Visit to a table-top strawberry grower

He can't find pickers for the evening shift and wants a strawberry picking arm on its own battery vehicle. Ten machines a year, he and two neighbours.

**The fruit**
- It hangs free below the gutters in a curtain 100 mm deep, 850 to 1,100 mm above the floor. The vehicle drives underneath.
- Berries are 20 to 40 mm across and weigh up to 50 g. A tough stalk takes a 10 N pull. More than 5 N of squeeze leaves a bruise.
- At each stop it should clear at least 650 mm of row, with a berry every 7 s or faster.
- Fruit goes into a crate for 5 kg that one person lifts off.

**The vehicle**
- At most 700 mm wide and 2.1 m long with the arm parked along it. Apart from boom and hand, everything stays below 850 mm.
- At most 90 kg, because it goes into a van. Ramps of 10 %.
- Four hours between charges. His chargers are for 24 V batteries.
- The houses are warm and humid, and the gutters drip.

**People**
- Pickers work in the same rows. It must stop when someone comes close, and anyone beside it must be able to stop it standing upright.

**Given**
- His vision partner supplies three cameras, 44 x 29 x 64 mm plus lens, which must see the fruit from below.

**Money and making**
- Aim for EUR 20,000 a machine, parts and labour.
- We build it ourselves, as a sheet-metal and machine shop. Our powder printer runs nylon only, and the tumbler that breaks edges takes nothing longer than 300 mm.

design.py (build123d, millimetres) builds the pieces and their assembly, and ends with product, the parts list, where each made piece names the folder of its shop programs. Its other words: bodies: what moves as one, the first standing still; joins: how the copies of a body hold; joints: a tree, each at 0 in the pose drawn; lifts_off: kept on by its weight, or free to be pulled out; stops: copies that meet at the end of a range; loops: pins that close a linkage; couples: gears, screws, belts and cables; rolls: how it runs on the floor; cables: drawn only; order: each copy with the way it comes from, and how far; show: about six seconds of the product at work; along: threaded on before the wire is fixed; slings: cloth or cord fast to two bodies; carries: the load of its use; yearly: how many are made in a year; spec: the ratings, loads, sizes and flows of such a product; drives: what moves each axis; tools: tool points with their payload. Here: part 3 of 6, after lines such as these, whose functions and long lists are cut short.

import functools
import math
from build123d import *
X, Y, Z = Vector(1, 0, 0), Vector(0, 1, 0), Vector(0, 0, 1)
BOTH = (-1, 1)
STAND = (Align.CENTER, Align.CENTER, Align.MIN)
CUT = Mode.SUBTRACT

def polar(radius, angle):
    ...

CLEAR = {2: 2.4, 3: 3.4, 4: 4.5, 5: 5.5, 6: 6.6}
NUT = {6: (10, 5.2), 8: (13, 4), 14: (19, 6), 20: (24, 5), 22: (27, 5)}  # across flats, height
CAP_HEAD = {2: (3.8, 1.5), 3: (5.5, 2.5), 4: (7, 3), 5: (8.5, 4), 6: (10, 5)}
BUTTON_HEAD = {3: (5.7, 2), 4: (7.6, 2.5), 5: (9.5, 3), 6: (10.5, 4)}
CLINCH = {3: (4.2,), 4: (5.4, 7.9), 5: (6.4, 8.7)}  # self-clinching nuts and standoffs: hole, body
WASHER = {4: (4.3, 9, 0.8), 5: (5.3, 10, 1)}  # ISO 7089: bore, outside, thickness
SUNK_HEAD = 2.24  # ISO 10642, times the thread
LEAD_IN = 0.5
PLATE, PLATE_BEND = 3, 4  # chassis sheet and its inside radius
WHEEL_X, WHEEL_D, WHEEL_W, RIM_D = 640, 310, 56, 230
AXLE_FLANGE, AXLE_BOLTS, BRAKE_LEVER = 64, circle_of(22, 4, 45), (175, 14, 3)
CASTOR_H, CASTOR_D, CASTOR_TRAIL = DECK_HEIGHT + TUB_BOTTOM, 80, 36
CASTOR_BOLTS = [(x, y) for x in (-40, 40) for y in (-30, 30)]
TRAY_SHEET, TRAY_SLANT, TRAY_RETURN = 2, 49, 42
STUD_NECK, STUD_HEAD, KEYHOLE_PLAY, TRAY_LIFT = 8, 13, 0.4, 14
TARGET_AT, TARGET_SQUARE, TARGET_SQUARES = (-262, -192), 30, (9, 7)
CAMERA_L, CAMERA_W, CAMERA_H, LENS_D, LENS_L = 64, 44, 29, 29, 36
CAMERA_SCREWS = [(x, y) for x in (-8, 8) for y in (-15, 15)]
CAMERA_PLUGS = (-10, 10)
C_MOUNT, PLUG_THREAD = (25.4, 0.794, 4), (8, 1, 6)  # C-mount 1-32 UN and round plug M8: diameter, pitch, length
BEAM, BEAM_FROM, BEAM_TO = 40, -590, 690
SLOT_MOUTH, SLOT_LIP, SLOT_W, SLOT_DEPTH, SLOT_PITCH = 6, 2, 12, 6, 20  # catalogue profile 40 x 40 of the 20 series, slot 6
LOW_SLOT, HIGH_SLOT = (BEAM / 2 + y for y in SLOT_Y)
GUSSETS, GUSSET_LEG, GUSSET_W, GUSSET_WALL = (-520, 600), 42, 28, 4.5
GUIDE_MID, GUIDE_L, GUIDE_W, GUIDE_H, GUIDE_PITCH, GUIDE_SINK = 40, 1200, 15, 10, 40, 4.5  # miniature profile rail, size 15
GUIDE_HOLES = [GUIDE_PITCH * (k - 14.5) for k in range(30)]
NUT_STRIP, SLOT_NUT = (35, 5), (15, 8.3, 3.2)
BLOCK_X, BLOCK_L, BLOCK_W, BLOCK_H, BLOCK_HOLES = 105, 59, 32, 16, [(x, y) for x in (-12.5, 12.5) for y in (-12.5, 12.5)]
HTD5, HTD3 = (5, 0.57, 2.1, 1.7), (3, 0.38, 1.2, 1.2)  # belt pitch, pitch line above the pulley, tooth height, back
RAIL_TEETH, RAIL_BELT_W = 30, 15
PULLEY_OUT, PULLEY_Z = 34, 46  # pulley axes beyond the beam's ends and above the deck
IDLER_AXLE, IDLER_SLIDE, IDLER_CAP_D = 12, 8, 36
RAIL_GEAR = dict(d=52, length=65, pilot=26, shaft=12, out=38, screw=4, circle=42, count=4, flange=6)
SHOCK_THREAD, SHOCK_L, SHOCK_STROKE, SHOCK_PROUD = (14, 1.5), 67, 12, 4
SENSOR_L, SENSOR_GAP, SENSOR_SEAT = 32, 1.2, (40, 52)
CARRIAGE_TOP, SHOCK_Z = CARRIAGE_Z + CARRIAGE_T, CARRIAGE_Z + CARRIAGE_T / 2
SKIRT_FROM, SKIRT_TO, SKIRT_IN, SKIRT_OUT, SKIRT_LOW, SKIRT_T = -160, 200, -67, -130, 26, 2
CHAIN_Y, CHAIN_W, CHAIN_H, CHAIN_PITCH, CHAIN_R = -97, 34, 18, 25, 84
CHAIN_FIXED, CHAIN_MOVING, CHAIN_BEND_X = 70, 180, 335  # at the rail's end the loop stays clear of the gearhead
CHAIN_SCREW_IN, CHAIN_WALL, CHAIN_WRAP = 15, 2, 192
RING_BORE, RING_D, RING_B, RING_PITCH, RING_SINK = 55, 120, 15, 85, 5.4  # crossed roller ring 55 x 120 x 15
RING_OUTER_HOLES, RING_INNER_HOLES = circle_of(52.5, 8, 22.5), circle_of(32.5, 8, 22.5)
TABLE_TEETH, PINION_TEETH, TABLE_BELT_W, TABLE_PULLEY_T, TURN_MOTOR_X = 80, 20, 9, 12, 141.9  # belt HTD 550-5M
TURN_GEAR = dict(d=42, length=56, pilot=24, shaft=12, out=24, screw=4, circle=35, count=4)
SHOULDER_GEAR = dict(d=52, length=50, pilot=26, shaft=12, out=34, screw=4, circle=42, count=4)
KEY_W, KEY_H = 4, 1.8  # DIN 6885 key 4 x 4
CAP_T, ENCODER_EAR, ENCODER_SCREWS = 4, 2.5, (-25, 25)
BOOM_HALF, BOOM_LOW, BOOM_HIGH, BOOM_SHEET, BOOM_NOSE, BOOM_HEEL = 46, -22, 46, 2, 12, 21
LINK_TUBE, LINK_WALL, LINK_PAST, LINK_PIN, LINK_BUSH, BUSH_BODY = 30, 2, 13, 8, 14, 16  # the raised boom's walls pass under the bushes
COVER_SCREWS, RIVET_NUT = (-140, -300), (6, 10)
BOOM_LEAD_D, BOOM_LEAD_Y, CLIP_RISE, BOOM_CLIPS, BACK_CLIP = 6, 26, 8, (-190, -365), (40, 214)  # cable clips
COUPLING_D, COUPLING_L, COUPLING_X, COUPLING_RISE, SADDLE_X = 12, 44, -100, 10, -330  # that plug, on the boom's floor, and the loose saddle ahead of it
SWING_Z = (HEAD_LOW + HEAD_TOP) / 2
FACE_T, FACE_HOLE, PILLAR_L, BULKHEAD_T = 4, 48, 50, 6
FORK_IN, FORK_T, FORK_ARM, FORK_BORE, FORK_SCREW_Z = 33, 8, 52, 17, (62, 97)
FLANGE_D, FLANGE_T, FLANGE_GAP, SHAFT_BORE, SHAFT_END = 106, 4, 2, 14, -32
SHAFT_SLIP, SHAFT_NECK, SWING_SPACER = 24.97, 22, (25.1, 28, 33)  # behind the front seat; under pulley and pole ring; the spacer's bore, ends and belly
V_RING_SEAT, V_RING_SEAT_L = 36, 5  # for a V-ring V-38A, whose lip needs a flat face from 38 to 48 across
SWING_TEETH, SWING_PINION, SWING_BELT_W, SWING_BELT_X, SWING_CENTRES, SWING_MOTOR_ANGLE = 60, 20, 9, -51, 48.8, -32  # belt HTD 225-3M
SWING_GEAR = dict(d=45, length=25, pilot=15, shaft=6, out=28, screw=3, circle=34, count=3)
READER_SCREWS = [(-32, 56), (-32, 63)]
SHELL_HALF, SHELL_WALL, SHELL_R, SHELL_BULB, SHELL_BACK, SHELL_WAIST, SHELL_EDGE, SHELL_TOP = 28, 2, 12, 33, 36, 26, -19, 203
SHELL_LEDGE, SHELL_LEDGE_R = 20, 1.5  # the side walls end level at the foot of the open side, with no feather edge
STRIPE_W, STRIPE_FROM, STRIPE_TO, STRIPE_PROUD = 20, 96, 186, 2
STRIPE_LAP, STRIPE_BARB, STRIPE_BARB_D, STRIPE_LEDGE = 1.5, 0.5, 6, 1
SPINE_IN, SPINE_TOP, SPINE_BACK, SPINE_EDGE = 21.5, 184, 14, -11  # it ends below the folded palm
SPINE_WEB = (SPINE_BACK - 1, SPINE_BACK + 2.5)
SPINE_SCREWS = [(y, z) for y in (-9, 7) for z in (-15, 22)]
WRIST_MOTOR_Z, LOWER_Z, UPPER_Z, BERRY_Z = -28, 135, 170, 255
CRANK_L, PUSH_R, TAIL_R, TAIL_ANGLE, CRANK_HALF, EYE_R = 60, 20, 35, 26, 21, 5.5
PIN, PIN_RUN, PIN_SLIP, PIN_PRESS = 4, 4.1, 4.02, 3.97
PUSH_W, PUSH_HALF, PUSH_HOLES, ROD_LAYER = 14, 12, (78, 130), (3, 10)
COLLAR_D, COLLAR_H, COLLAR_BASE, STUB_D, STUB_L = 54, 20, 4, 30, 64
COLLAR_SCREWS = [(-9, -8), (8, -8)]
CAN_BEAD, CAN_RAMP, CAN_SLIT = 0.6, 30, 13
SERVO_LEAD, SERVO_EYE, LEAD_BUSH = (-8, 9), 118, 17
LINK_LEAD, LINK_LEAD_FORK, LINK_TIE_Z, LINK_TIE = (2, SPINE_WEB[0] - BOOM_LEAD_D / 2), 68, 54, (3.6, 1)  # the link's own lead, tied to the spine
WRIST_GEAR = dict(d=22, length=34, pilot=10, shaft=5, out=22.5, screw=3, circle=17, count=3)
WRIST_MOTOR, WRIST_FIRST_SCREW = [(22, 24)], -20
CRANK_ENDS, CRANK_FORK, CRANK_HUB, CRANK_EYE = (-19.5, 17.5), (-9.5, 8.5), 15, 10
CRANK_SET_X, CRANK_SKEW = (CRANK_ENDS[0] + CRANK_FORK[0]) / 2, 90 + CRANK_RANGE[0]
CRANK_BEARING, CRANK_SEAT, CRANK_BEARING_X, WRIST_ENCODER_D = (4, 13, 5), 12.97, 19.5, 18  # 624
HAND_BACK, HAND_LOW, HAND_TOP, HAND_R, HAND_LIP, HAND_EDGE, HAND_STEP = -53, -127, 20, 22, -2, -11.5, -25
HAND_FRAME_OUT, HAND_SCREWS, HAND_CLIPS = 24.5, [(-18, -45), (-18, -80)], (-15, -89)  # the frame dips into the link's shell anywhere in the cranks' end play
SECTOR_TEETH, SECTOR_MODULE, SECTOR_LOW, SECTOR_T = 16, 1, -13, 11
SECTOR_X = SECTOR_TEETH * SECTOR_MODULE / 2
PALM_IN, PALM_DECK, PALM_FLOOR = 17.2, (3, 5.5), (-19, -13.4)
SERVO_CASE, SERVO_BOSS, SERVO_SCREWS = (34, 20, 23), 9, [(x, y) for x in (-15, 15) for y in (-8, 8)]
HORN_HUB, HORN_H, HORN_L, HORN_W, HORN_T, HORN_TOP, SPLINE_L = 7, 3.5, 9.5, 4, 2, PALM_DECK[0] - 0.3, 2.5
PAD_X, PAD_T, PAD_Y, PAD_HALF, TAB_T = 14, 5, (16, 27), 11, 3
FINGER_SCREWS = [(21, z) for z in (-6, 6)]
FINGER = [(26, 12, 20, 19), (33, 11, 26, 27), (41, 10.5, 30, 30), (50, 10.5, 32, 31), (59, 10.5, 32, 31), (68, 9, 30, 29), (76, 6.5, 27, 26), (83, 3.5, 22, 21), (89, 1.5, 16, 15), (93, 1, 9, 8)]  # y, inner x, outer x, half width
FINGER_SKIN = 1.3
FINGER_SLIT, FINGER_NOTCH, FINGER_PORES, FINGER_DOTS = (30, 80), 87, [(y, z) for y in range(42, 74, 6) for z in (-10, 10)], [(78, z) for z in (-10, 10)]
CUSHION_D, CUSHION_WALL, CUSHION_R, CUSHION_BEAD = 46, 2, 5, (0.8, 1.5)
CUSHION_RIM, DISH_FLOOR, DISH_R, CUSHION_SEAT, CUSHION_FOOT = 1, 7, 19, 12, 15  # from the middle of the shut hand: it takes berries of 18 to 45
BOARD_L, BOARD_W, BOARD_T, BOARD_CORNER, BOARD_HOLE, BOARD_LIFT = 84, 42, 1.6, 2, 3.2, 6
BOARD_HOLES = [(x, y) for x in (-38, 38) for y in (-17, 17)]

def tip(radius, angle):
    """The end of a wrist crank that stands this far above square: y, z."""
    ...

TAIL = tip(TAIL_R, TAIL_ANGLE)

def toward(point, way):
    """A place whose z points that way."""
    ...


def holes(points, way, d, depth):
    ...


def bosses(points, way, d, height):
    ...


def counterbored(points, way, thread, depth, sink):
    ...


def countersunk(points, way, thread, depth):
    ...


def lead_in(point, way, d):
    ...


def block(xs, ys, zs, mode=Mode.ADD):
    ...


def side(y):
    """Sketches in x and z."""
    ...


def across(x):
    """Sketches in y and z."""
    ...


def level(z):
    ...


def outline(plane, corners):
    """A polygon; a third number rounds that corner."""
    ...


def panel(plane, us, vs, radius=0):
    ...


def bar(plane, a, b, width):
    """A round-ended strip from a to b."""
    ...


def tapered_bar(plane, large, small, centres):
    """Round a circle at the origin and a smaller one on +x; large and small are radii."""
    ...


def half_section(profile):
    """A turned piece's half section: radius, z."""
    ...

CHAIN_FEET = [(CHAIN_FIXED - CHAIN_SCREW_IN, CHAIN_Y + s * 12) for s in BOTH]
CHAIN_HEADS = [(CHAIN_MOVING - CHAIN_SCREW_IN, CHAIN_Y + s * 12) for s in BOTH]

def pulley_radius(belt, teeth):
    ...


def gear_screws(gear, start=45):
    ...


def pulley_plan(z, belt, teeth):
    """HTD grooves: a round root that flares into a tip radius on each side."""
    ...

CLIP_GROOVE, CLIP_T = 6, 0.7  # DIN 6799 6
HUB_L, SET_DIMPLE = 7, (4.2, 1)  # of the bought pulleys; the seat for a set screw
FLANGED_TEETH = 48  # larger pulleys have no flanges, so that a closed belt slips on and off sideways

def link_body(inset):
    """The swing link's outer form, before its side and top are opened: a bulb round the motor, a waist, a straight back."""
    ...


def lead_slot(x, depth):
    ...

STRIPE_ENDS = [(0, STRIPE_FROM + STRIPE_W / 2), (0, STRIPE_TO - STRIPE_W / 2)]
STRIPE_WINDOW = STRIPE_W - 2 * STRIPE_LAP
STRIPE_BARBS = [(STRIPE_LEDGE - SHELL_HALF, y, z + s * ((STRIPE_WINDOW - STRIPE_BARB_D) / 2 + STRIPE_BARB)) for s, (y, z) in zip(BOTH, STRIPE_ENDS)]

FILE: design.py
def make_link_shell():
    with BuildPart() as shell:
        add(link_body(0))
        add(link_body(SHELL_WALL), mode=CUT)
        extrude(outline(across(-40), [(-50, SHELL_TOP - 8), (SHELL_EDGE - 1, SHELL_TOP - 8), (SHELL_EDGE + 6, SHELL_TOP, 8), (20, SHELL_TOP, 20), (SHELL_BACK + 2, SHELL_TOP + 13), (SHELL_BACK + 2, 300), (-50, 300)]), 80, mode=CUT)
        extrude(panel(side(SHELL_EDGE), (-SHELL_HALF - 1, SHELL_HALF + 1), (12, 300), 20), 30, dir=-Y, mode=CUT)
        extrude(panel(side(SHELL_EDGE), (-20, 20), (-6, 60), 19), 30, dir=-Y, mode=CUT)
        extrude(panel(across(-40), (-50, SHELL_EDGE), (SHELL_LEDGE, 60), SHELL_LEDGE_R), 80, mode=CUT)
        extrude(panel(side(SHELL_WAIST), (-15, 15), (SHELL_TOP - 6, 300), 8), 20, dir=Y, mode=CUT)
        extrude(bar(across(-SHELL_HALF), *STRIPE_ENDS, STRIPE_WINDOW), SHELL_WALL, mode=CUT)
        holes(STRIPE_BARBS, X, STRIPE_BARB_D + 1, SHELL_WALL - STRIPE_LEDGE)
        lead_slot(-SHELL_HALF, SHELL_WALL + 1)
        holes([(-SHELL_HALF, 0, WRIST_MOTOR_Z)], X, WRIST_GEAR["pilot"], SHELL_WALL)
        holes([(CRANK_SET_X, 0, WRIST_MOTOR_Z)], Y, 4, SHELL_BULB)  # for the crank's set screw
        holes([(-SHELL_HALF, *p) for p in COLLAR_SCREWS], X, CLEAR[3], SHELL_WALL)
        holes([(SHELL_HALF, *p) for p in SPINE_SCREWS], -X, CLEAR[4], SHELL_WALL)
        bosses([(SHELL_HALF, 0, 0)], X, LEAD_BUSH - 0.4, FLANGE_T - 0.2)  # lines the link plate's hole for the leads
        holes([(SHELL_HALF + FLANGE_T, 0, 0)], -X, SHAFT_BORE, FLANGE_T + SHELL_WALL)
    return shell.part


SPINE_OUT = SHELL_HALF - SHELL_WALL


def make_pin_cover():
    """The raised white strip over the hinge pins. Bowed a little, it snaps into the shell's window by a barb at each end; it stays clear of the spine."""
    r, deep = STRIPE_BARB_D / 2, SHELL_WALL - 0.2
    with BuildPart() as cover:
        extrude(bar(across(-SHELL_HALF), *STRIPE_ENDS, STRIPE_W), -STRIPE_PROUD)
        fillet(cover.faces().sort_by(Axis.X)[0].edges(), 1.5)
        bosses([(-SHELL_HALF, *p) for p in STRIPE_ENDS], X, STRIPE_WINDOW - 0.2, deep)
        with Locations(*[toward(p, X) for p in STRIPE_BARBS]):
            Cone(r, r - 0.7, deep - STRIPE_LEDGE, align=STAND)
    return cover.part

def make_link_spine():
    """The white frame inside the shell: it carries all three cranks, the wrist's encoder and the link's lead."""
    low = WRIST_MOTOR_Z - 16
    shape = [(-16, low, 12), (SPINE_BACK, low, 12), (SPINE_BACK, SPINE_TOP, 12), (SPINE_EDGE, SPINE_TOP, 12), (SPINE_EDGE, 55, 20), (-16, 40, 20)]
    with BuildPart() as spine:
        for s in BOTH:
            extrude(outline(across(s * SPINE_IN), shape), s * (SPINE_OUT - SPINE_IN))
        block((-SPINE_IN - 2, SPINE_IN + 2), SPINE_WEB, (WRIST_MOTOR_Z + 16, UPPER_Z + 5))
        extrude(bar(level(SERVO_EYE), SERVO_LEAD, (SERVO_LEAD[0], SPINE_BACK - 1), 6), 4)
        holes([(*SERVO_LEAD, SERVO_EYE)], Z, 3.2, 4)
        block((SERVO_LEAD[0] - 1, SERVO_LEAD[0] + 1), (0, SERVO_LEAD[1]), (SERVO_EYE, SERVO_EYE + 4), CUT)
        for s in BOTH:
            block([LINK_LEAD[0] + s * (BOOM_LEAD_D / 2 + u) for u in (0, 2 * LINK_TIE[1])], SPINE_WEB, (LINK_TIE_Z - 0.3, LINK_TIE_Z + LINK_TIE[0] + 0.3), CUT)
        extrude(panel(across(SPINE_IN), (-15, SPINE_BACK), (low + 4, 31), 10), CRANK_ENDS[1] + 0.5 - SPINE_IN)
        holes([(SPINE_OUT, 0, z) for z in (LOWER_Z, UPPER_Z)], -X, PIN_PRESS, 2 * SPINE_OUT)
        holes([(SPINE_OUT, *p) for p in SPINE_SCREWS], -X, 5, 8)
        holes([(SPINE_OUT, 0, 0)], -X, SHAFT_BORE + 2, 8)
        holes([(SPINE_OUT, 0, WRIST_MOTOR_Z)], -X, CRANK_SEAT, 8)
        lead_in((SPINE_OUT, 0, WRIST_MOTOR_Z), -X, CRANK_SEAT)
        holes([(-SPINE_OUT, *p) for p in COLLAR_SCREWS], X, 4, SPINE_OUT - SPINE_IN)
        holes([(-SPINE_OUT, 0, WRIST_MOTOR_Z)], X, WRIST_ENCODER_D + 0.1, SPINE_OUT - SPINE_IN)
        lead_slot(-SPINE_OUT, SPINE_OUT - SPINE_IN)
    return spine.part


COLLAR_FLOOR = -SHELL_HALF - COLLAR_BASE
WRIST_SCREWS = [(y, WRIST_MOTOR_Z + z) for y, z in gear_screws(WRIST_GEAR, WRIST_FIRST_SCREW)]


def make_collar():
    front = -SHELL_HALF - COLLAR_H
    with BuildPart() as collar:
        bosses([(front, 0, WRIST_MOTOR_Z)], X, COLLAR_D, COLLAR_H + 6)
        fillet(collar.faces().sort_by(Axis.X)[0].edges(), 7)
        add(link_body(0), mode=CUT)
        holes([(front, 0, WRIST_MOTOR_Z)], X, STUB_D + 0.4, COLLAR_H - COLLAR_BASE)
        holes([(COLLAR_FLOOR, 0, WRIST_MOTOR_Z)], -X, STUB_D + 2 * CAN_BEAD + 0.5, 3.6)
        lead_in((front, 0, WRIST_MOTOR_Z), X, STUB_D + 0.4)
        holes([(front, 0, WRIST_MOTOR_Z)], X, WRIST_GEAR["pilot"] + 0.1, COLLAR_H)
        lead_slot(COLLAR_FLOOR, COLLAR_BASE + 1)
        countersunk([(-SHELL_HALF, *p) for p in WRIST_SCREWS], -X, 3, COLLAR_BASE)
        counterbored([(front, *p) for p in COLLAR_SCREWS], X, 3, COLLAR_H, COLLAR_H - 10)
    return collar.part


def make_wrist_motor_can():
    """Its slit rim snaps into the collar, and a pull takes it off again."""
    r = STUB_D / 2
    with BuildPart() as can:
        revolve(half_section([(r - 1, 0), (r - 0.2, 0), (r + CAN_BEAD, 2), (r + CAN_BEAD, 2.8), (r, 2.8 + CAN_BEAD / math.tan(math.radians(CAN_RAMP))), (r, STUB_L - 1.5), (r - 1.5, STUB_L), (0, STUB_L), (0, STUB_L - 2), (r - 1, STUB_L - 2)]), Axis.Z)
        with PolarLocations(r, 6):
            Box(4, 1.5, CAN_SLIT, align=STAND, mode=CUT)
    return can.part


CRANK_PIN_AT = tip(PUSH_R, CRANK_SKEW)
CRANK_FLOOR = CRANK_PIN_AT[1] - PUSH_W / 2 - 1


def make_drive_crank():
    """A fork round the push bar, between the wrist motor's shaft and a bearing of its own. The fork's floor stops the bar just past the range's lower end."""
    x, t = CRANK_ENDS[0], CRANK_ENDS[1] - CRANK_ENDS[0]
    with BuildPart() as crank:
        extrude(tapered_bar(Plane((x, 0, 0), (0, *CRANK_PIN_AT), X), CRANK_HUB / 2, CRANK_EYE / 2, PUSH_R), t)
        block(CRANK_FORK, (-2 * PUSH_R, PUSH_R), (CRANK_FLOOR, PUSH_R), CUT)
        holes([(x, 0, 0), (x, *CRANK_PIN_AT)], X, PIN_PRESS, t)
        holes([(x, 0, 0)], X, WRIST_GEAR["shaft"], CRANK_FORK[0] - x + 0.5)
        holes([(x, 0, 0)], X, WRIST_GEAR["shaft"] - 0.2, CRANK_FORK[0] - x + 2.5)
        holes([(CRANK_SET_X, 0, 0)], Y, 3, 8)
    return crank.part


def make_push_bar():
    length = LOWER_Z - WRIST_MOTOR_Z
    with BuildPart() as push:
        extrude(outline(across(-PUSH_HALF), [(-PUSH_W / 2, -PUSH_W / 2, 6.8), (PUSH_W / 2, -PUSH_W / 2, 6.8), (PUSH_W / 2, length - 25, 40), (EYE_R, length + EYE_R, 5.3), (-EYE_R, length + EYE_R, 5.3), (-PUSH_W / 2, length - 25, 40)]), 2 * PUSH_HALF)
        for s, x in zip(BOTH, CRANK_FORK):
            extrude(outline(side(-PUSH_W), [(s * (PUSH_HALF + 1), -10), (x - s * 0.4, -10), (x - s * 0.4, 33, 20), (s * (PUSH_HALF + 1), 48)]), 2 * PUSH_W, dir=Y, mode=CUT)
        holes([(-PUSH_HALF, -2, z) for z in PUSH_HOLES], X, 2.5, 2 * PUSH_HALF)
        extrude(panel(side(PUSH_W / 2), (-6.5, 5.5), (34, length - 28), 4), PUSH_W - 2.5, dir=-Y, mode=CUT)
        holes([(-PUSH_HALF, 0, z) for z in (0, length)], X, PIN_RUN, 2 * PUSH_HALF)
    return push.part


def make_lower_crank():
    with BuildPart() as crank:
        for s in BOTH:
            extrude(bar(across(s * CRANK_HALF), (0, 0), (-CRANK_L, 0), 2 * EYE_R), -s * (CRANK_HALF - PUSH_HALF - 0.4))
        bosses([(-CRANK_HALF, y, 0) for y in (0, -CRANK_L)], X, 2 * EYE_R, 2 * CRANK_HALF)
        holes([(-CRANK_HALF, y, 0) for y in (0, -CRANK_L)], X, PIN_RUN, 2 * CRANK_HALF)
        holes([(-CRANK_HALF, -PUSH_R, 0)], X, PIN_PRESS, 2 * CRANK_HALF)
    return crank.part


UPPER_TAIL = (TAIL[0] - CRANK_L, TAIL[1])
FORK_LUG = 4.6


def make_upper_crank():
    """Its tail, with the rod, keeps the palm parallel to the cranks."""
    with BuildPart() as crank:
        extrude(bar(across(-CRANK_HALF), (0, 0), (-CRANK_L, 0), 2 * EYE_R), 2 * CRANK_HALF)
        extrude(panel(level(-EYE_R), (-13, 13), (9 - CRANK_L, -9), 4), 2 * EYE_R, mode=CUT)
        for x, way in ((ROD_LAYER[0] - 0.4, -1), (ROD_LAYER[1] + 0.4, 1)):
            extrude(bar(across(x), (-CRANK_L, 0), UPPER_TAIL, 10), way * FORK_LUG)
        holes([(-CRANK_HALF, y, 0) for y in (0, -CRANK_L)], X, PIN_RUN, 2 * CRANK_HALF)
        holes([(-CRANK_HALF, *UPPER_TAIL)], X, PIN_PRESS, 2 * CRANK_HALF)
    return crank.part


def make_tail_rod():
    """Inside the hand shell."""
    length = BERRY_Z - UPPER_Z
    with BuildPart() as rod:
        extrude(bar(across(ROD_LAYER[0]), (0, 0), (0, -length), 9), ROD_LAYER[1] - ROD_LAYER[0])
        bosses([(0.4 - PALM_IN, 0, 0)], X, 9, 2 * PALM_IN - 0.8)
        holes([(-PALM_IN, 0, z) for z in (0, -length)], X, PIN_RUN, 2 * PALM_IN)
    return rod.part


# ---- Hand
HAND_PIVOTS = (LOWER_Z - BERRY_Z, UPPER_Z - BERRY_Z, 0)


def make_hand_frame():
    low = HAND_PIVOTS[0] - 7
    shape = [(-10, low, 6), (7, low, 6), (7, -62, 10), (0, -45, 10), (0, -14, 8), (7, -6, 6), (7, 7, 6.5), (-9, 7, 6.5), (-9, -25, 8), (-24, -36, 6), (-24, -90, 6), (-10, -102, 8)]
    with BuildPart() as frame:
        for s in BOTH:
            extrude(outline(across(s * SPINE_IN), shape), s * (HAND_FRAME_OUT - SPINE_IN))
            bosses([(s * SPINE_IN, *p) for p in HAND_SCREWS], s * X, 9, SPINE_OUT - SPINE_IN)
            holes([(s * SPINE_OUT, *p) for p in HAND_SCREWS], -s * X, 4, SPINE_OUT - SPINE_IN)
        block((-SPINE_IN, SPINE_IN), (-5, -1), (-64, -32))
        holes([(-SPINE_OUT, 0, z) for z in HAND_PIVOTS], X, PIN_PRESS, 2 * SPINE_OUT)
    return frame.part


def hand_body(inset):
    with BuildPart() as body:
        extrude(outline(across(inset - SHELL_HALF), [(HAND_BACK + inset, HAND_LOW + inset, 30 - inset), (40 + inset, HAND_LOW + inset), (40 + inset, 60 + inset), (HAND_BACK + inset, 60 + inset)]), 2 * (SHELL_HALF - inset))
        fillet([e for f in body.faces().filter_by(Axis.X) for e in f.edges() if e.center().Y < 30 and e.center().Z < 50], HAND_R - inset)
    return body.part


def make_hand_shell():
    with BuildPart() as shell:
        add(hand_body(0))
        add(hand_body(SHELL_WALL), mode=CUT)
        extrude(outline(across(-40), [(HAND_EDGE - 4, -140), (HAND_EDGE, -85, 40), (HAND_EDGE, HAND_STEP), (HAND_LIP, HAND_STEP), (HAND_LIP, HAND_TOP + 4.5, 2), (-14, HAND_TOP - 2, 14), (-60, HAND_TOP + 2), (-60, 80), (60, 80), (60, -140)]), 80, mode=CUT)
        holes([(-SHELL_HALF, *p) for p in HAND_SCREWS], X, CLEAR[3], 2 * SHELL_HALF)
        holes([(0, HAND_BACK, z) for z in HAND_CLIPS], Y, CLEAR[3], SHELL_WALL)
    return shell.part


def make_palm():
    """Carries the servo and both sectors, and turns about the berry."""
    with BuildPart() as palm:
        for s in BOTH:
            extrude(outline(across(s * PALM_IN), [(7, PALM_FLOOR[0], 3), (7, 8, 4), (-4, 27, 6), (-24, 27, 8), (TAIL[0] - 7.5, TAIL[1] + 4, 5), (TAIL[0] - 4, TAIL[1] - 7, 5), (-7, PALM_FLOOR[0], 4)]), s * (CRANK_HALF - PALM_IN))
        block((-PALM_IN - 1, PALM_IN + 1), (-13, SERVO_CASE[1] / 2 + 0.5), PALM_DECK)
        block((-PALM_IN, PALM_IN), (-5, 5), PALM_FLOOR)
        holes([(-SECTOR_X, 0, PALM_DECK[0])], Z, SERVO_BOSS + 0.2, PALM_DECK[1] - PALM_DECK[0])
        holes([(*p, PALM_DECK[0]) for p in SERVO_SCREWS], Z, CLEAR[2], PALM_DECK[1] - PALM_DECK[0])
        holes([(-SECTOR_X, 0, PALM_FLOOR[0])], Z, PIN_RUN, PALM_FLOOR[1] - PALM_FLOOR[0])
        holes([(SECTOR_X, 0, PALM_FLOOR[0])], Z, PIN_PRESS, PALM_DECK[1] - PALM_FLOOR[0])
        for s in BOTH:
            holes([(s * CRANK_HALF, 0, 0)], -s * X, PIN_RUN, CRANK_HALF - PALM_IN)
        holes([(-CRANK_HALF, *TAIL)], X, PIN_PRESS, 2 * CRANK_HALF)
    return palm.part


def spline_section(z, play):
    """The servo's output spline, 4.8 across, with 12 teeth for its 25."""
    return outline(level(z), [polar((2.4 if k % 2 else 2.1) + play, 15 * k) for k in range(24)])


def sector(hand, first):
    """A lever for one finger, on five involute teeth of module 1 that face the other sector; hand is the finger's side in x, first the first tooth's place in pitches."""
    pitch, step = SECTOR_X, 360 / SECTOR_TEETH
    base, root, crest = pitch * math.cos(math.radians(20)), pitch - 1.25 * SECTOR_MODULE, pitch + SECTOR_MODULE

    def half_tooth(r):
        roll = math.acos(min(base / r, 1))
        return math.degrees((math.pi * SECTOR_MODULE / 4 - 0.08) / pitch + math.tan(math.radians(20)) - math.radians(20) - math.tan(roll) + roll)

    radii = [root, base, pitch, pitch + 0.5 * SECTOR_MODULE, crest]
    teeth = [polar(r, (first + k) * step + s * half_tooth(r)) for k in range(5) for s in BOTH for r in radii[::-s]]
    pad = [hand * (x - SECTOR_X) for x in (PAD_X - PAD_T, PAD_X)]
    with BuildPart() as lever:
        extrude(outline(level(SECTOR_LOW), [(0, 0)] + [(-hand * x, y) for x, y in teeth]), SECTOR_T, dir=Z)
        bosses([(0, 0, SECTOR_LOW)], Z, 11, HORN_TOP - SECTOR_LOW)
        extrude(outline(level(SECTOR_LOW), [(-hand * 4.5, 0), (hand * 4.5, 0), (hand * 4.5, PAD_Y[0] - 6), (pad[1], PAD_Y[0] - 3), (pad[1], PAD_Y[0] + 1), (pad[0], PAD_Y[0] + 1), (-hand * 4.5, PAD_Y[0] - 4)]), SECTOR_T, dir=Z)
        extrude(panel(across(pad[0]), PAD_Y, (-PAD_HALF, PAD_HALF), 2), hand * PAD_T)
        holes([(pad[1], *p) for p in FINGER_SCREWS], -hand * X, 4, PAD_T)
    return lever.part


def horn(play):
    with BuildPart() as body:
        bosses([(0, 0, HORN_TOP)], -Z, HORN_HUB + 2 * play, HORN_H)
        extrude(bar(level(HORN_TOP), (0, 0), (0, -HORN_L), HORN_W + 2 * play), -HORN_T)
    return body.part


def make_driven_sector():
    """The servo's metal horn lies in its pocket; the horn screw's head runs in the palm's floor."""
    with BuildPart() as lever:
        add(sector(-1, -2))
        extrude(bar(level(SECTOR_LOW), (0, 0), (0, -HORN_L), HORN_W + 4.6), HORN_TOP - SECTOR_LOW)
        add(horn(0.15), mode=CUT)
        holes([(0, 0, SECTOR_LOW)], Z, CLEAR[2], HORN_TOP - SECTOR_LOW)
    return lever.part


def make_idle_sector():
    with BuildPart() as lever:
        add(sector(1, -2.5))
        holes([(0, 0, SECTOR_LOW)], Z, PIN_RUN, PALM_DECK[0] - SECTOR_LOW)
    return lever.part


def finger_body(rows, skin):
    """Sections that are full toward the berry and round on the back."""
    sections = []
    for y, inner, outer, half in rows:
        widest, points = inner + 0.3 * (outer - inner), []
        for k in range(16):
            c, s = math.cos(k * math.pi / 8), math.sin(k * math.pi / 8)
            power, depth = (0.85, outer - widest - skin) if c > 0 else (0.7, widest - inner - skin)
            points.append(Vector(widest + math.copysign(depth * abs(round(c, 9)) ** power, c), y, math.copysign((half - 1.3 * skin) * abs(round(s, 9)) ** power, s)))
        sections.append(Wire([Edge.make_spline(points, periodic=True, parameters=list(range(17)))]))
    return Solid.make_loft(sections)


BERRY = toward((0, CRANK_L, 0), X)


def make_finger():
    """A hollow back with a long slit, two rows of pores and a notched tip; an undercut groove in its open face holds the cushion."""
    inner, outer, floor = CUSHION_D - 2 * CUSHION_WALL, CUSHION_D + 2 * CUSHION_BEAD[0], CUSHION_FOOT + FINGER_SKIN
    window = inner - 2 * FINGER_SKIN
    with BuildPart() as hollow:
        add(finger_body(FINGER[1:-2], FINGER_SKIN))
        holes([BERRY.position], X, outer + 2 * FINGER_SKIN, floor)
    with BuildPart() as finger:
        add(finger_body(FINGER, 0))
        holes([BERRY.position], X, window, floor)
        add(hollow.part, mode=CUT)
        holes([BERRY.position], X, CUSHION_D + 0.2, CUSHION_SEAT)
        add([BERRY * ring(inner, CUSHION_D + 0.2, 0, CUSHION_FOOT), BERRY * ring(inner, outer + 0.2, CUSHION_FOOT - CUSHION_BEAD[1], CUSHION_FOOT)], mode=CUT)
        block((0, PAD_X), (0, PAD_Y[1] + 0.3), (-PAD_HALF - 0.3, PAD_HALF + 0.3), CUT)
        extrude(panel(across(PAD_X), (PAD_Y[0], PAD_Y[1] + 2), (-PAD_HALF, PAD_HALF), 2), TAB_T)
        extrude(outline(across(20.5), [(FINGER_SLIT[0], -2.5, 1), (FINGER_SLIT[1], -0.5), (FINGER_SLIT[1], 0.5), (FINGER_SLIT[0], 2.5, 1)]), 20, mode=CUT)
        extrude(outline(across(0), [(FINGER_NOTCH, 0, 0.6), (FINGER_NOTCH + 7, -3.5), (FINGER_NOTCH + 7, 3.5)]), 30, mode=CUT)
        with BuildSketch(across(floor + 1)) as pores:
            with Locations(*FINGER_PORES):
                SlotOverall(4, 1.4, rotation=90)
            with Locations(*FINGER_DOTS):
                Circle(1.25)
        extrude(pores.sketch, 20, mode=CUT)
        holes([(PAD_X, *p) for p in FINGER_SCREWS], X, CLEAR[3], TAB_T)
    return finger.part


def cushion_body(inset):
    with BuildPart() as body:
        with BuildSketch(Plane.XZ) as section:
            with Locations((0, CUSHION_FOOT)):
                Rectangle(CUSHION_D / 2 - inset, CUSHION_FOOT - CUSHION_RIM - inset, align=(Align.MIN, Align.MAX))
            with Locations((0, DISH_FLOOR - DISH_R)):
                Circle(DISH_R + inset, mode=CUT)
            fillet(section.vertices().group_by(Axis.Y)[0], CUSHION_R - inset)
        revolve(axis=Axis.Z)
    return body.part


def make_cushion():
    """A dished skin of food-grade silicone, 30 Shore A, with air behind it: the two dishes close round the berry."""
    r, (bead, high) = CUSHION_D / 2, CUSHION_BEAD
    with BuildPart() as cushion:
        add(cushion_body(0))
        revolve(half_section([(0, CUSHION_FOOT - high), (r + bead, CUSHION_FOOT - high), (r + bead, CUSHION_FOOT - bead), (r, CUSHION_FOOT), (0, CUSHION_FOOT)]), Axis.Z)
        add(cushion_body(CUSHION_WALL), mode=CUT)
    return cushion.part


def make_driver_board():
    with BuildPart() as board:
        extrude(panel(level(0), (-BOARD_L / 2, BOARD_L / 2), (-BOARD_W / 2, BOARD_W / 2), BOARD_CORNER), BOARD_T)
        holes([(*p, 0) for p in BOARD_HOLES], Z, BOARD_HOLE, BOARD_T)
    return board.part


# ---- Standard parts
def hexagon(z, flats):
    with BuildSketch(level(z)) as sketch:
        RegularPolygon(flats / 2, 6, major_radius=False)
    return sketch.sketch


def shank(d, length):
    return [(0, -length), (0.39 * d, -length), (d / 2, 0.12 * d - length)]


def turned(profile):
    with BuildPart() as piece:
        revolve(half_section(profile), Axis.Z)
    return piece.part


def ring(bore, d, low, high):
    return turned([(bore / 2, low), (d / 2, low), (d / 2, high), (bore / 2, high)])


@functools.cache
def make_cap_screw(d, length):
    head, key = CAP_HEAD[d]
    with BuildPart() as screw:
        add(turned([*shank(d, length), (d / 2, 0), (head / 2, 0), (head / 2, 0.9 * d), (0.45 * head, d), (0, d)]))
        extrude(hexagon(d, key), -0.55 * d, mode=CUT)
    return screw.part


@functools.cache
def make_button_screw(d, length):
    head, key = BUTTON_HEAD[d]
    with BuildPart() as screw:
        with BuildSketch(Plane.XZ):
            with BuildLine():
                Polyline((0.4 * d, 0.55 * d), (0, 0.55 * d), *shank(d, length), (d / 2, 0), (head / 2, 0), (head / 2, 0.08 * d))
                RadiusArc((head / 2, 0.08 * d), (0.4 * d, 0.55 * d), -head / 2)
            make_face()
        revolve(axis=Axis.Z)
        extrude(hexagon(0.55 * d, key), -0.35 * d, mode=CUT)
    return screw.part


@functools.cache
def make_sunk_screw(d, length):
    with BuildPart() as screw:
        add(turned([*shank(d, length), (d / 2, (1 - SUNK_HEAD) * d / 2), (SUNK_HEAD * d / 2, 0), (0, 0)]))
        extrude(hexagon(0, BUTTON_HEAD[d][1]), -0.44 * d, mode=CUT)
    return screw.part


@functools.cache
def make_set_screw(d, length):
    with BuildPart() as screw:
        add(turned([*shank(d, length), (d / 2, 0), (0, 0)]))
        extrude(hexagon(0, d / 2), -0.48 * d, mode=CUT)
    return screw.part


@functools.cache
def make_nut(d):
    with BuildPart() as nut:
        extrude(hexagon(0, NUT[d][0]), NUT[d][1])
        holes([(0, 0, 0)], Z, d, NUT[d][1])
    return nut.part


def make_lock_nut():
    with BuildPart() as nut:
        add(make_nut(6))
        add(turned([(3, NUT[6][1]), (4.7, NUT[6][1]), (4, 7), (3, 7)]))
    return nut.part


@functools.cache
def make_clinch_nut(d):
    """z = 0 lies on the sheet."""
    shank, body = (size / 2 for size in CLINCH[d])
    return turned([(d / 2, -0.9), (shank, -0.9), (shank, 0), (body, 0), (body, 2), (d / 2, 2)])


@functools.cache
def make_dowel(d, length):
    r, c = d / 2, d / 10
    return turned([(0, 0), (r - c, 0), (r, c), (r, length - c), (r - c, length), (0, length)])


@functools.cache
def make_hinge_pin(length):
    """Knurled at its upper end, which bites into the nylon. The knurl stands 0.1 proud, and is drawn at the pin's size."""
    with BuildPart() as pin:
        add(make_dowel(PIN, length))
        with Locations((0, 0, length - 3.5)):
            with PolarLocations(PIN / 2, 12):
                Box(0.3, 0.3, 3.5, align=STAND, mode=CUT)
    return pin.part


@functools.cache
def make_insert(d, length):
    return ring(d, d + 1, -length, 0)


def make_rivet_nut():
    """Flush, drawn before it is set."""
    return ring(4, RIVET_NUT[0], -RIVET_NUT[1], 0)


def make_tube_plug():
    half, bore = LINK_TUBE / 2, LINK_TUBE / 2 - LINK_WALL + 0.02
    with BuildPart() as plug:
        extrude(panel(level(0), (-half, half), (-half, half), 2), 2)
        extrude(panel(level(0), (-bore, bore), (-bore, bore), 2), -5)
        extrude(panel(level(0), (2 - bore, bore - 2), (2 - bore, bore - 2), 1), -5, mode=CUT)
    return plug.part


def make_washer(d):
    bore, outside, t = WASHER[d]
    return ring(bore, outside, 0, t)


def make_e_clip():
    with BuildPart() as clip:
        add(ring(CLIP_GROOVE, 12, 0, CLIP_T))
        block((0, 7), (-2.6, 2.6), (0, CLIP_T), CUT)
    return clip.part


def make_circlip():
    with BuildPart() as clip:
        with BuildSketch():
            with Locations((0, 0.6)):
                Circle(14.35)
            with Locations((-4.1, -13.5), (4.1, -13.5)):
                Circle(2.2)
                Circle(1, mode=CUT)
            Circle(11.95, mode=CUT)
            Rectangle(4.2, 20, align=(Align.CENTER, Align.MAX), mode=CUT)
        extrude(amount=1.2)
    return clip.part


def race(bearing):
    """The diameter at which a ball bearing's two rings are drawn apart."""
    return bearing[0] + 0.318 * (bearing[1] - bearing[0])


def make_inner_ring(bearing):
    bore, r, b = bearing[0] / 2, race(bearing) / 2, bearing[2]
    return turned([(bore + 0.3, 0), (r, 0), (r, b), (bore + 0.3, b), (bore, b - 0.3), (bore, 0.3)])


def make_outer_ring(bearing):
    bore, r, b = race(bearing) / 2 + 0.1, bearing[1] / 2, bearing[2]
    return turned([(bore, 0), (r - 0.3, 0), (r, 0.3), (r, b - 0.3), (r - 0.3, b), (bore, b)])


V_RING_W = FLANGE_GAP + FACE_T


def make_v_ring():
    """7.5 wide when free; its lip runs on the barrel's face."""
    r = V_RING_SEAT / 2
    return turned([(r - 0.4, 0), (r + 4, 0), (r + 4, 3), (r + 1.5, 3.7), (r + 4.7, V_RING_W - 0.5), (r + 4.3, V_RING_W), (r - 0.4, 4.5)])


def make_tray_stud():
    neck = TRAY_SHEET + KEYHOLE_PLAY
    with BuildPart() as button:
        add(turned([*shank(5, 7), (2.5, 0), (STUD_NECK / 2, 0), (STUD_NECK / 2, neck), (STUD_HEAD / 2 - 0.5, neck), (STUD_HEAD / 2, neck + 0.5), (STUD_HEAD / 2, neck + 2.5, 1.5), (0, neck + 2.5)]))
        extrude(hexagon(neck + 2.5, 3), -2.2, mode=CUT)
    return button.part


def make_bumper():
    return turned([(0, -3), (4.2, -3), (5, 0), (0, 0)])


@functools.cache
def make_standoff():
    with BuildPart() as standoff:
        extrude(hexagon(0, 5.5), BOARD_LIFT)
        bosses([(0, 0, 0)], -Z, 3, 4)
        holes([(0, 0, BOARD_LIFT)], -Z, 3, 4.5)
    return standoff.part


def make_clinch_standoff():
    return ring(3, CLINCH[3][0], 0, BOOM_SHEET + BOARD_LIFT)


@functools.cache
def make_cable_clip(d=BOOM_LEAD_D, rise=CLIP_RISE, mouth=4):
    """Holds a cable or a plug that runs along x."""
    with BuildPart() as clip:
        extrude(panel(level(0), (-9, 9), (-9, 9), 2), 1.5)
        extrude(bar(across(-3), (0, d / 2 + 1.5), (0, rise), d + 2.6), 6)
        holes([(-3, 0, rise)], X, d + 0.1, 6)
        block((-3, 3), (-mouth / 2, mouth / 2), (rise, 2 * rise), CUT)
    return clip.part


def make_cable_tie():
    """Closed round the link's lead, which runs along z, and a strip of the spine's web."""
    (width, t), r, back = LINK_TIE, BOOM_LEAD_D / 2, SPINE_WEB[1] - LINK_LEAD[1]
    with BuildPart() as tie:
        with BuildSketch():
            for grow, mode in ((t, Mode.ADD), (0, CUT)):
                Circle(r + grow, mode=mode)
                Rectangle(2 * (r + grow), back + grow, align=(Align.CENTER, Align.MIN), mode=mode)
        extrude(amount=width)
        block((-2.5, 2.5), (back, back + 4), (-1, width + 1))
    return tie.part


def make_screw_clip():
    """Holds a lead of 3 that runs along y."""
    with BuildPart() as clip:
        extrude(panel(level(0), (-6, 3.5), (-3.5, 3.5), 1), 6)
        holes([(0, 0, 0)], Z, 3, 6)
        extrude(bar(side(3.5), (-3.8, 3), (-3.8, 4.8), 3), 7, mode=CUT)
    return clip.part


def make_stop_pad(track):
    return turned([(0, 0), (track["width"] / 2 - 0.02, 0), (track["width"] / 2 - 0.02, track["pad"]), (0, track["pad"])])


def make_coupling():
    """Plug and socket, mated."""
    r, half = COUPLING_D / 2, COUPLING_L / 2
    shell = [(0, 0), (r - 2, 0), (r, 4), (r, half - 0.5), (r - 0.5, half)]
    return turned(shell + [(u, COUPLING_L - v) for u, v in shell[-2::-1]])


def make_pillar():
    with BuildPart() as pillar:
        extrude(hexagon(0, 7), PILLAR_L)
        holes([(0, 0, 0)], Z, 4, 10)
        holes([(0, 0, PILLAR_L)], -Z, 4, 10)
    return pillar.part


@functools.cache
def make_slot_nut(d):
    """For slot 6. z = 0 is the profile's face; the slot runs along x."""
    (length, width, t), neck = SLOT_NUT, SLOT_MOUTH / 2 - 0.1
    half = [(neck, -0.5), (neck, -SLOT_LIP), (width / 2, -SLOT_LIP), (width / 2, 1 - SLOT_LIP - t), (width / 2 - 1, -SLOT_LIP - t)]
    with BuildPart() as nut:
        extrude(outline(across(-length / 2), half + [(-y, z) for y, z in half[::-1]]), length, dir=X)
        holes([(0, 0, 0)], -Z, d, SLOT_DEPTH)
    return nut.part


def make_gusset():
    """A cast angle for the profile, in the corner between deck and beam."""
    half, t = GUSSET_W / 2, GUSSET_WALL
    with BuildPart() as gusset:
        extrude(outline(across(-half), [(0, 0), (0, GUSSET_LEG), (-t, GUSSET_LEG), (-GUSSET_LEG, t), (-GUSSET_LEG, 0)]), GUSSET_W, dir=X)
        block((3 - half, half - 3), (-GUSSET_LEG, -t), (t, GUSSET_LEG), CUT)
        holes([(0, 0, HIGH_SLOT)], -Y, CLEAR[5], t)
        holes([(0, -HIGH_SLOT, 0)], Z, CLEAR[5], t)
    return gusset.part


def guide_section(x, play):
    w, waist = GUIDE_W / 2 + play, 6.3 + play
    half = [(w, -play), (w, 4.5), (waist, 5.8), (waist, 6.8), (w, 8), (w, GUIDE_H - 0.5 + play), (w - 0.5, GUIDE_H + play)]
    return outline(across(x), half + [(-y, z) for y, z in half[::-1]])


def make_guide_rail():
    with BuildPart() as rail:
        extrude(guide_section(-GUIDE_L / 2, 0), GUIDE_L, dir=X)
        counterbored([(x, 0, GUIDE_H) for x in GUIDE_HOLES], -Z, 3, GUIDE_H, GUIDE_SINK)
    return rail.part


def make_guide_block():
    with BuildPart() as runner:
        block((-21.7, 21.7), (-BLOCK_W / 2, BLOCK_W / 2), (4, BLOCK_H))
        block((-BLOCK_L / 2, BLOCK_L / 2), (0.5 - BLOCK_W / 2, BLOCK_W / 2 - 0.5), (4, BLOCK_H - 0.6))  # end caps with wipers
        extrude(guide_section(-BLOCK_L / 2, 0.1), BLOCK_L, dir=X, mode=CUT)
        holes([(*p, BLOCK_H) for p in BLOCK_HOLES], -Z, 3, 4)
    return runner.part


def roller_track(r):
    return [(r, RING_B / 2 - 4.2), (r + 4.2, RING_B / 2), (r, RING_B / 2 + 4.2)]


def make_slewing_outer_ring():
    r, rim = RING_PITCH / 2 + 0.05, RING_D / 2
    with BuildPart() as outer:
        add(turned([(r, 0), *roller_track(r), (r, RING_B), (rim - 0.7, RING_B), (rim, RING_B - 0.7), (rim, 0.7), (rim - 0.7, 0)]))
        counterbored([(*p, RING_B) for p in RING_OUTER_HOLES], -Z, 5, RING_B, RING_SINK)
    return outer.part


def make_slewing_inner_ring():
    r, bore = RING_PITCH / 2 - 0.05, RING_BORE / 2
    with BuildPart() as inner:
        add(turned([(r, 0), *roller_track(r), (r, RING_B), (bore + 0.7, RING_B), (bore, RING_B - 0.7), (bore, 0.7), (bore + 0.7, 0)]))
        holes([(*p, 0) for p in RING_INNER_HOLES], Z, 5, RING_B)
    return inner.part


def make_shock_absorber():
    """z = 0 is the front of its body; the plunger is drawn out."""
    r = SHOCK_THREAD[0] / 2
    return turned([(0, -SHOCK_L), (r - 1, -SHOCK_L), (r, 1 - SHOCK_L), (r, -1), (r - 1, 0), (2.5, 0), (2.5, SHOCK_STROKE, 0.5), (0, SHOCK_STROKE)])


def make_proximity_switch():
    """M8 x 1; z = 0 is its sensing face."""
    return turned([(0, 0), (3.4, 0), (4, -0.6), (4, 4 - SENSOR_L), (2.5, 4 - SENSOR_L), (2.5, -SENSOR_L), (0, -SENSOR_L)])


# ---- Gearmotors: z = 0 is the gearhead's face, the shaft points to +z and its key or flat to +x
KEY_TOP, FLAT_DEPTH = 1.5, 0.5
GEAR_THREAD_DEPTH = 2.5  # times the screw


def make_gearhead(gear, first_screw):
    r, pilot, bore, back = gear["d"] / 2, gear["pilot"] / 2, gear["shaft"] / 2 + 0.05, -gear["length"]
    with BuildPart() as case:
        if "flange" in gear:
            extrude(panel(level(0), (-r - 0.5, r + 0.5), (-r - 0.5, r + 0.5), 4), -gear["flange"])
            holes([(0, 0, 0)], -Z, gear["pilot"], gear["flange"])
        add(turned([(0, back), (r - 1, back), (r, back + 1), (r, -0.5), (r - 0.5, 0), (pilot, 0), (pilot, 1.7), (pilot - 0.3, 2), (bore, 2), (bore, -5), (bore + 1.5, -5), (bore + 1.5, -9), (0, -9)]))
        add(ring(gear["d"] - 0.8, gear["d"], -12.5, -12), mode=CUT)
        holes([(*p, 0) for p in gear_screws(gear, first_screw)], -Z, gear["screw"], GEAR_THREAD_DEPTH * gear["screw"])
    return case.part


def make_gear_shaft(gear):
    r, out = gear["shaft"] / 2, gear["out"]
    with BuildPart() as shaft:
        add(turned([(0, -8.95), (r + 1.5, -8.95), (r + 1.5, -5.05), (r, -5.05), (r, out - LEAD_IN), (r - LEAD_IN, out), (0, out)]))
        if gear["shaft"] >= 10:
            extrude(bar(across(0), (0, 9), (0, out - 3), KEY_W - 0.02), r + KEY_TOP)
        else:
            block((r - FLAT_DEPTH, r), (-r, r), (6, out), CUT)
    return shaft.part


def stage_back(gear, stages, count):
    """How far behind the gearhead's face so many stages end."""
    return gear["length"] + sum(length for _, length in stages[:count])


def make_motor_stage(gear, stages, k):
    r, front, back = stages[k][0] / 2, -stage_back(gear, stages, k), -stage_back(gear, stages, k + 1)
    return turned([(0, back), (r - 0.8, back), (r, back + 0.8), (r, front - 0.5), (r - 0.5, front), (0, front)])


def make_servo_case():
    """Hung upside down: z = 0 lies on the palm's deck, the output points to -z."""
    length, width, height = SERVO_CASE
    with BuildPart() as case:
        extrude(panel(level(0), (-length / 2, length / 2), (-width / 2, width / 2), 1), height)
        bosses([(-SECTOR_X, 0, 0)], -Z, SERVO_BOSS, 1.5)
        holes([(*p, 0) for p in SERVO_SCREWS], Z, 2, 5)
        add(Pos(-SECTOR_X, 0, 0) * turned([(0, 4), (3.6, 4), (3.6, 2), (2.45, 2), (2.45, -2), (0, -2)]), mode=CUT)
    return case.part


SPLINE_END = HORN_TOP - SPLINE_L - PALM_DECK[1]


def make_servo_output():
    with BuildPart() as output:
        add(turned([(0, 3.95), (3.5, 3.95), (3.5, 2.05), (2.4, 2.05), (2.4, -2), (0, -2)]))
        extrude(spline_section(SPLINE_END, -0.02), -2 - SPLINE_END, dir=Z)
        holes([(0, 0, SPLINE_END)], Z, 2, 4)
    return output.part


def make_servo_horn():
    with BuildPart() as arm:
        add(horn(0))
        extrude(spline_section(HORN_TOP, 0), SPLINE_L, dir=-Z, mode=CUT)
        holes([(0, 0, SECTOR_LOW)], Z, CLEAR[2], HORN_TOP - SECTOR_LOW)
    return arm.part


def make_shaft_encoder():
    """Reads the magnet in the far stub shaft."""
    with BuildPart() as encoder:
        extrude(bar(level(0), (ENCODER_SCREWS[0], 0), (ENCODER_SCREWS[1], 0), 12), ENCODER_EAR)
        bosses([(0, 0, 0)], Z, 34, 5)
        holes([(x, 0, 0) for x in ENCODER_SCREWS], Z, CLEAR[3], ENCODER_EAR)
    return encoder.part


def make_encoder_magnet():
    r = SHOULDER_GEAR["shaft"] / 2
    return turned([(0, -8), (r - LEAD_IN, -8), (r - 0.02, LEAD_IN - 8), (r - 0.02, 0), (r + 2, 0), (r + 2, 2.2), (0, 2.2)])

def encoder_hub(play):
    t = SPINE_OUT - SPINE_IN
    return [(4 + play, 0), (4 + play, 1 - play), (6 + play, 1 - play), (6 + play, t - 1 + play), (4 + play, t - 1 + play), (4 + play, t)]


def make_wrist_encoder():
    """Round the wrist gearhead's shaft, in the spine's wall."""
    return turned([*encoder_hub(0.05), (WRIST_ENCODER_D / 2, SPINE_OUT - SPINE_IN), (WRIST_ENCODER_D / 2, 0)])


def make_wrist_encoder_hub():
    r, t = WRIST_GEAR["shaft"] / 2, SPINE_OUT - SPINE_IN
    with BuildPart() as hub:
        add(turned([(r, 0), *encoder_hub(0), (r, t)]))
        block((r - FLAT_DEPTH, r), (-r, r), (0, t))
    return hub.part


POLE_RING_D, POLE_RING_B, READER_GAP = 40, 6, 0.4


def make_pole_ring():
    return ring(SHAFT_NECK + 0.04, POLE_RING_D, 0, POLE_RING_B)


def make_reader():
    """On the far fork, beside the pole ring."""
    (x, low), (_, high) = READER_SCREWS
    with BuildPart() as reader:
        block((x - 5, x + 4), (12, FORK_IN), (low - 3.5, high + 3.5))
        holes([(x - 5, 0, SWING_Z)], X, POLE_RING_D + 2 * READER_GAP, 9)
        holes([(u, FORK_IN, z) for u, z in READER_SCREWS], -Y, 3, 6)
    return reader.part


# ---- Pulleys and belts: z = 0 is the middle of the belt, a hub points to +z and its set screw to +x
def set_screw_z(width):
    return width / 2 + 1.5 + HUB_L / 2


def toothed_wheel(belt, teeth, width):
    r, half = pulley_radius(belt, teeth), width / 2 + 0.5
    with BuildPart() as wheel:
        extrude(pulley_plan(-half, belt, teeth), 2 * half)
        if teeth <= FLANGED_TEETH:
            bosses([(0, 0, -half - 1), (0, 0, half)], Z, 2 * round(r + 2.3), 1)
    return wheel.part


def make_pulley(belt, teeth, width, bore, hub, screw):
    half = width / 2 + 1.5
    with BuildPart() as pulley:
        add(toothed_wheel(belt, teeth, width))
        bosses([(0, 0, 0)], Z, hub, half + HUB_L)
        holes([(0, 0, -half)], Z, bore, 2 * half + HUB_L)
        if bore == RAIL_GEAR["shaft"]:
            block((0, bore / 2 + KEY_H), (-KEY_W / 2, KEY_W / 2), (-half, half + HUB_L), CUT)
        holes([(0, 0, set_screw_z(width))], X, screw, hub / 2)
    return pulley.part


PULLEYS = {"Rail pulley": (HTD5, RAIL_TEETH, RAIL_BELT_W, RAIL_GEAR["shaft"], 32, 4), "Turn pinion": (HTD5, PINION_TEETH, TABLE_BELT_W, TURN_GEAR["shaft"], 23, 4),
           "Swing pulley": (HTD3, SWING_TEETH, SWING_BELT_W, SHAFT_NECK, 37, 4), "Swing pinion": (HTD3, SWING_PINION, SWING_BELT_W, SWING_GEAR["shaft"], 14, 3)}


def idler_core(play):
    return [(9 + play, -11), (9 + play, -6 - play), (11 + play, -6 - play), (11 + play, 6 + play), (9 + play, 6 + play), (9 + play, 11)]


def make_idler_sleeve():
    return turned([(IDLER_AXLE / 2, -11), *idler_core(0), (IDLER_AXLE / 2, 11)])


def make_idler_wheel():
    with BuildPart() as wheel:
        add(toothed_wheel(HTD5, RAIL_TEETH, RAIL_BELT_W))
        add(turned([(0, -11), *idler_core(0.05), (0, 11)]), mode=CUT)
    return wheel.part


def make_belt(belt, first, second, centres, width):
    """Round a pulley at the origin and one on +x. Teeth are drawn on the free runs only."""
    pitch, _, high, back = belt
    r1, r2 = pulley_radius(belt, first), pulley_radius(belt, second)
    slant = math.asin((r1 - r2) / centres)
    normal, along, run = Vector(math.sin(slant), math.cos(slant)), Vector(math.cos(slant), -math.sin(slant)), centres * math.cos(slant)
    free = (math.sqrt(2 * r1 * high) + pitch / 2, run - math.sqrt(2 * r2 * high) - pitch / 2)
    places = [run / 2 + k * pitch for k in range(-int(run / pitch), int(run / pitch)) if free[0] < run / 2 + k * pitch < free[1]]
    teeth = [(u + du * pitch, -dv * high) for u in places for du, dv in ((-0.3, 0), (-0.16, 1), (0.16, 1), (0.3, 0))]
    wires = []
    for t, run_points in ((back, []), (0, teeth)):
        upper = [normal * (r1 + t + v) + along * u for u, v in [(0, 0), *run_points, (run, 0)]]
        lower = [Vector(p.X, -p.Y) for p in upper[::-1]]
        runs = [[Edge.make_line(a, b) for a, b in zip(points, points[1:])] for points in (upper, lower)]
        wires.append(Wire([*runs[0], Edge.make_three_point_arc(upper[-1], (centres + r2 + t, 0), lower[0]), *runs[1], Edge.make_three_point_arc(lower[-1], (-r1 - t, 0), upper[0])]))
    with BuildPart() as loop:
        extrude(Pos(0, 0, -width / 2) * Face(wires[0], wires[1:]), width, dir=Z, clean=False)
    return loop.part


IDLER_X, DRIVE_X = BEAM_FROM - PULLEY_OUT, BEAM_TO + PULLEY_OUT


def make_rail_belt():
    """Cut from the roll and threaded through beam and guards; its ends lie under the keepers. It is drawn as a closed loop."""
    return make_belt(HTD5, RAIL_TEETH, RAIL_TEETH, DRIVE_X - IDLER_X, RAIL_BELT_W)


def chain_pins():
    """The drag chain's pins in x and z: along the deck, round the bend, down to the skirt."""
    low, middle = CHAIN_H / 2, (CHAIN_BEND_X, CHAIN_H / 2 + CHAIN_R)
    with BuildLine() as path:
        Line((CHAIN_FIXED, low), (CHAIN_BEND_X, low))
        bend = CenterArc(middle, CHAIN_R, -90, CHAIN_WRAP)
        TangentArc(bend @ 1, (CHAIN_MOVING, CARRIAGE_TOP + SKIRT_T + low + 0.5), tangent=bend % 1)
    wire = path.wire()
    count = round(wire.length / CHAIN_PITCH)
    return [((wire @ (k / count)).X, (wire @ (k / count)).Y) for k in range(count + 1)]


def make_drag_chain():
    half, t, pins = CHAIN_W / 2, CHAIN_WALL, chain_pins()
    with BuildPart() as chain:
        cheeks, rungs = [], []
        for k, (a, b) in enumerate(zip(pins, pins[1:])):
            inset = 0.5 * (k % 2)
            cheeks += [Solid.extrude(bar(side(s * (half - inset)), a, b, CHAIN_H - 2 * inset - 0.2).face(), -s * t * Y) for s in BOTH]
            link = Plane(((a[0] + b[0]) / 2, 0, (a[1] + b[1]) / 2), (b[0] - a[0], 0, b[1] - a[1]), Y)
            rungs += [link.location * Pos(0, s * (CHAIN_H / 2 - 1.8), 0) for s in BOTH]
        add(cheeks)
        with Locations(*rungs):
            Box(10, 2, CHAIN_W - 2)
        for x, z, screws in ((CHAIN_FIXED, 0, CHAIN_FEET), (CHAIN_MOVING, CARRIAGE_TOP + SKIRT_T, CHAIN_HEADS)):
            block((x - CHAIN_SCREW_IN - 7, x + 3), (0.25 - half, half - 0.25), (z, z + 3))
            holes([(u, y - CHAIN_Y, z) for u, y in screws], Z, CLEAR[4], 3)
    return chain.part


# ---- Cameras: y is the line of sight
def make_camera():
    with BuildPart() as camera:
        extrude(panel(side(-CAMERA_L / 2), (-CAMERA_W / 2, CAMERA_W / 2), (0, CAMERA_H), 2), CAMERA_L, dir=Y)
        chamfer(camera.faces().sort_by(Axis.Y)[-1].edges(), 1)
        holes([(0, CAMERA_L / 2, CAMERA_H / 2)], -Y, C_MOUNT[0], C_MOUNT[2] + 1)
        holes([(x, -CAMERA_L / 2, CAMERA_H / 2) for x in CAMERA_PLUGS], Y, PLUG_THREAD[0], PLUG_THREAD[2] + 1)
        holes([(*p, 0) for p in CAMERA_SCREWS], Z, 3, 4)
    return camera.part


def stud(thread):
    d, _, length = thread
    return [(0, -length), (d / 2, -length), (d / 2, 0)]


def make_lens():
    """C-mount, with focus and iris rings."""
    r = LENS_D / 2
    rings = [p for z in (5, 17) for p in ((r - 1, z), (r, z + 0.5), (r, z + 7.5), (r - 1, z + 8))]
    return turned([*stud(C_MOUNT), (r - 1, 0), *rings, (r - 1, 28), (r, 29), (r, LENS_L), (r - 2, LENS_L), (r - 4, LENS_L - 4), (0, LENS_L - 2.5)])


PLUG_L = 26


def make_camera_plug():
    return turned([*stud(PLUG_THREAD), (6, 0), (6, 12), (4.5, 14), (3.5, PLUG_L), (0, PLUG_L)])


def make_target():
    """The cameras' calibration plate; its squares are engraved."""
    columns, rows = TARGET_SQUARES
    with BuildPart() as target:
        extrude(panel(level(0), *[(-n * TARGET_SQUARE / 2 - 3, n * TARGET_SQUARE / 2 + 3) for n in TARGET_SQUARES], 2), PLATE)
        with Locations(*[((i - (columns - 1) / 2) * TARGET_SQUARE, (j - (rows - 1) / 2) * TARGET_SQUARE, PLATE) for i in range(columns) for j in range(rows) if (i + j) % 2 == 0]):
            Box(TARGET_SQUARE - 0.4, TARGET_SQUARE - 0.4, 1, mode=CUT)
    return target.part


# ---- Wheels: z = 0 lies on the chassis wall
WHEEL_IN, AXLE_FLANGE_T = 10, 8


def stator_section(play):
    return [(15 + play, WHEEL_IN + 10 - play), (80 + play, WHEEL_IN + 10 - play), (80 + play, WHEEL_W - 6 + play), (0, WHEEL_W - 6 + play)]


def make_hub_stator():
    """Its lever comes out between panel and tyre, and latches the brake off for pushing."""
    length, width, t = BRAKE_LEVER
    with BuildPart() as stator:
        add(turned([(0, 0), (AXLE_FLANGE / 2, 0), (AXLE_FLANGE / 2, AXLE_FLANGE_T), (15, AXLE_FLANGE_T), *stator_section(0)]))
        extrude(bar(level(AXLE_FLANGE_T - 1), (0, 0), (-length, 0), width), -t)
        holes([(*p, 0) for p in AXLE_BOLTS], Z, 6, AXLE_FLANGE_T)
    return stator.part


def make_hub_rotor():
    r, out = RIM_D / 2, WHEEL_IN + WHEEL_W
    return turned([(15.05, WHEEL_IN + 2), (r, WHEEL_IN + 2), (r, out - 2), (r - 6, out - 2), (r - 10, out - 10), (r - 22, out - 10), (r - 28, out - 5), (30, out - 3), (26, out), (0, out), *stator_section(0.05)[::-1]])


def make_tyre():
    out = WHEEL_IN + WHEEL_W
    return turned([(RIM_D / 2, WHEEL_IN + 2), (RIM_D / 2 + 6, WHEEL_IN), (WHEEL_D / 2, WHEEL_IN, 18), (WHEEL_D / 2, out, 18), (RIM_D / 2 + 6, out), (RIM_D / 2, out - 2)])


CASTOR_AXLE = (CASTOR_TRAIL, 0, CASTOR_D / 2 - CASTOR_H)


def make_castor_plate():
    with BuildPart() as plate:
        extrude(panel(level(0), (-50, 50), (-42.5, 42.5), 7), -PLATE)
        add(turned([(0, -PLATE), (23, -PLATE), (29, -7.95), (6, -7.95), (6, -15.55), (9, -15.55), (7, -18), (0, -18)]))
        holes([(*p, 0) for p in CASTOR_BOLTS], -Z, CLEAR[6], PLATE)
    return plate.part
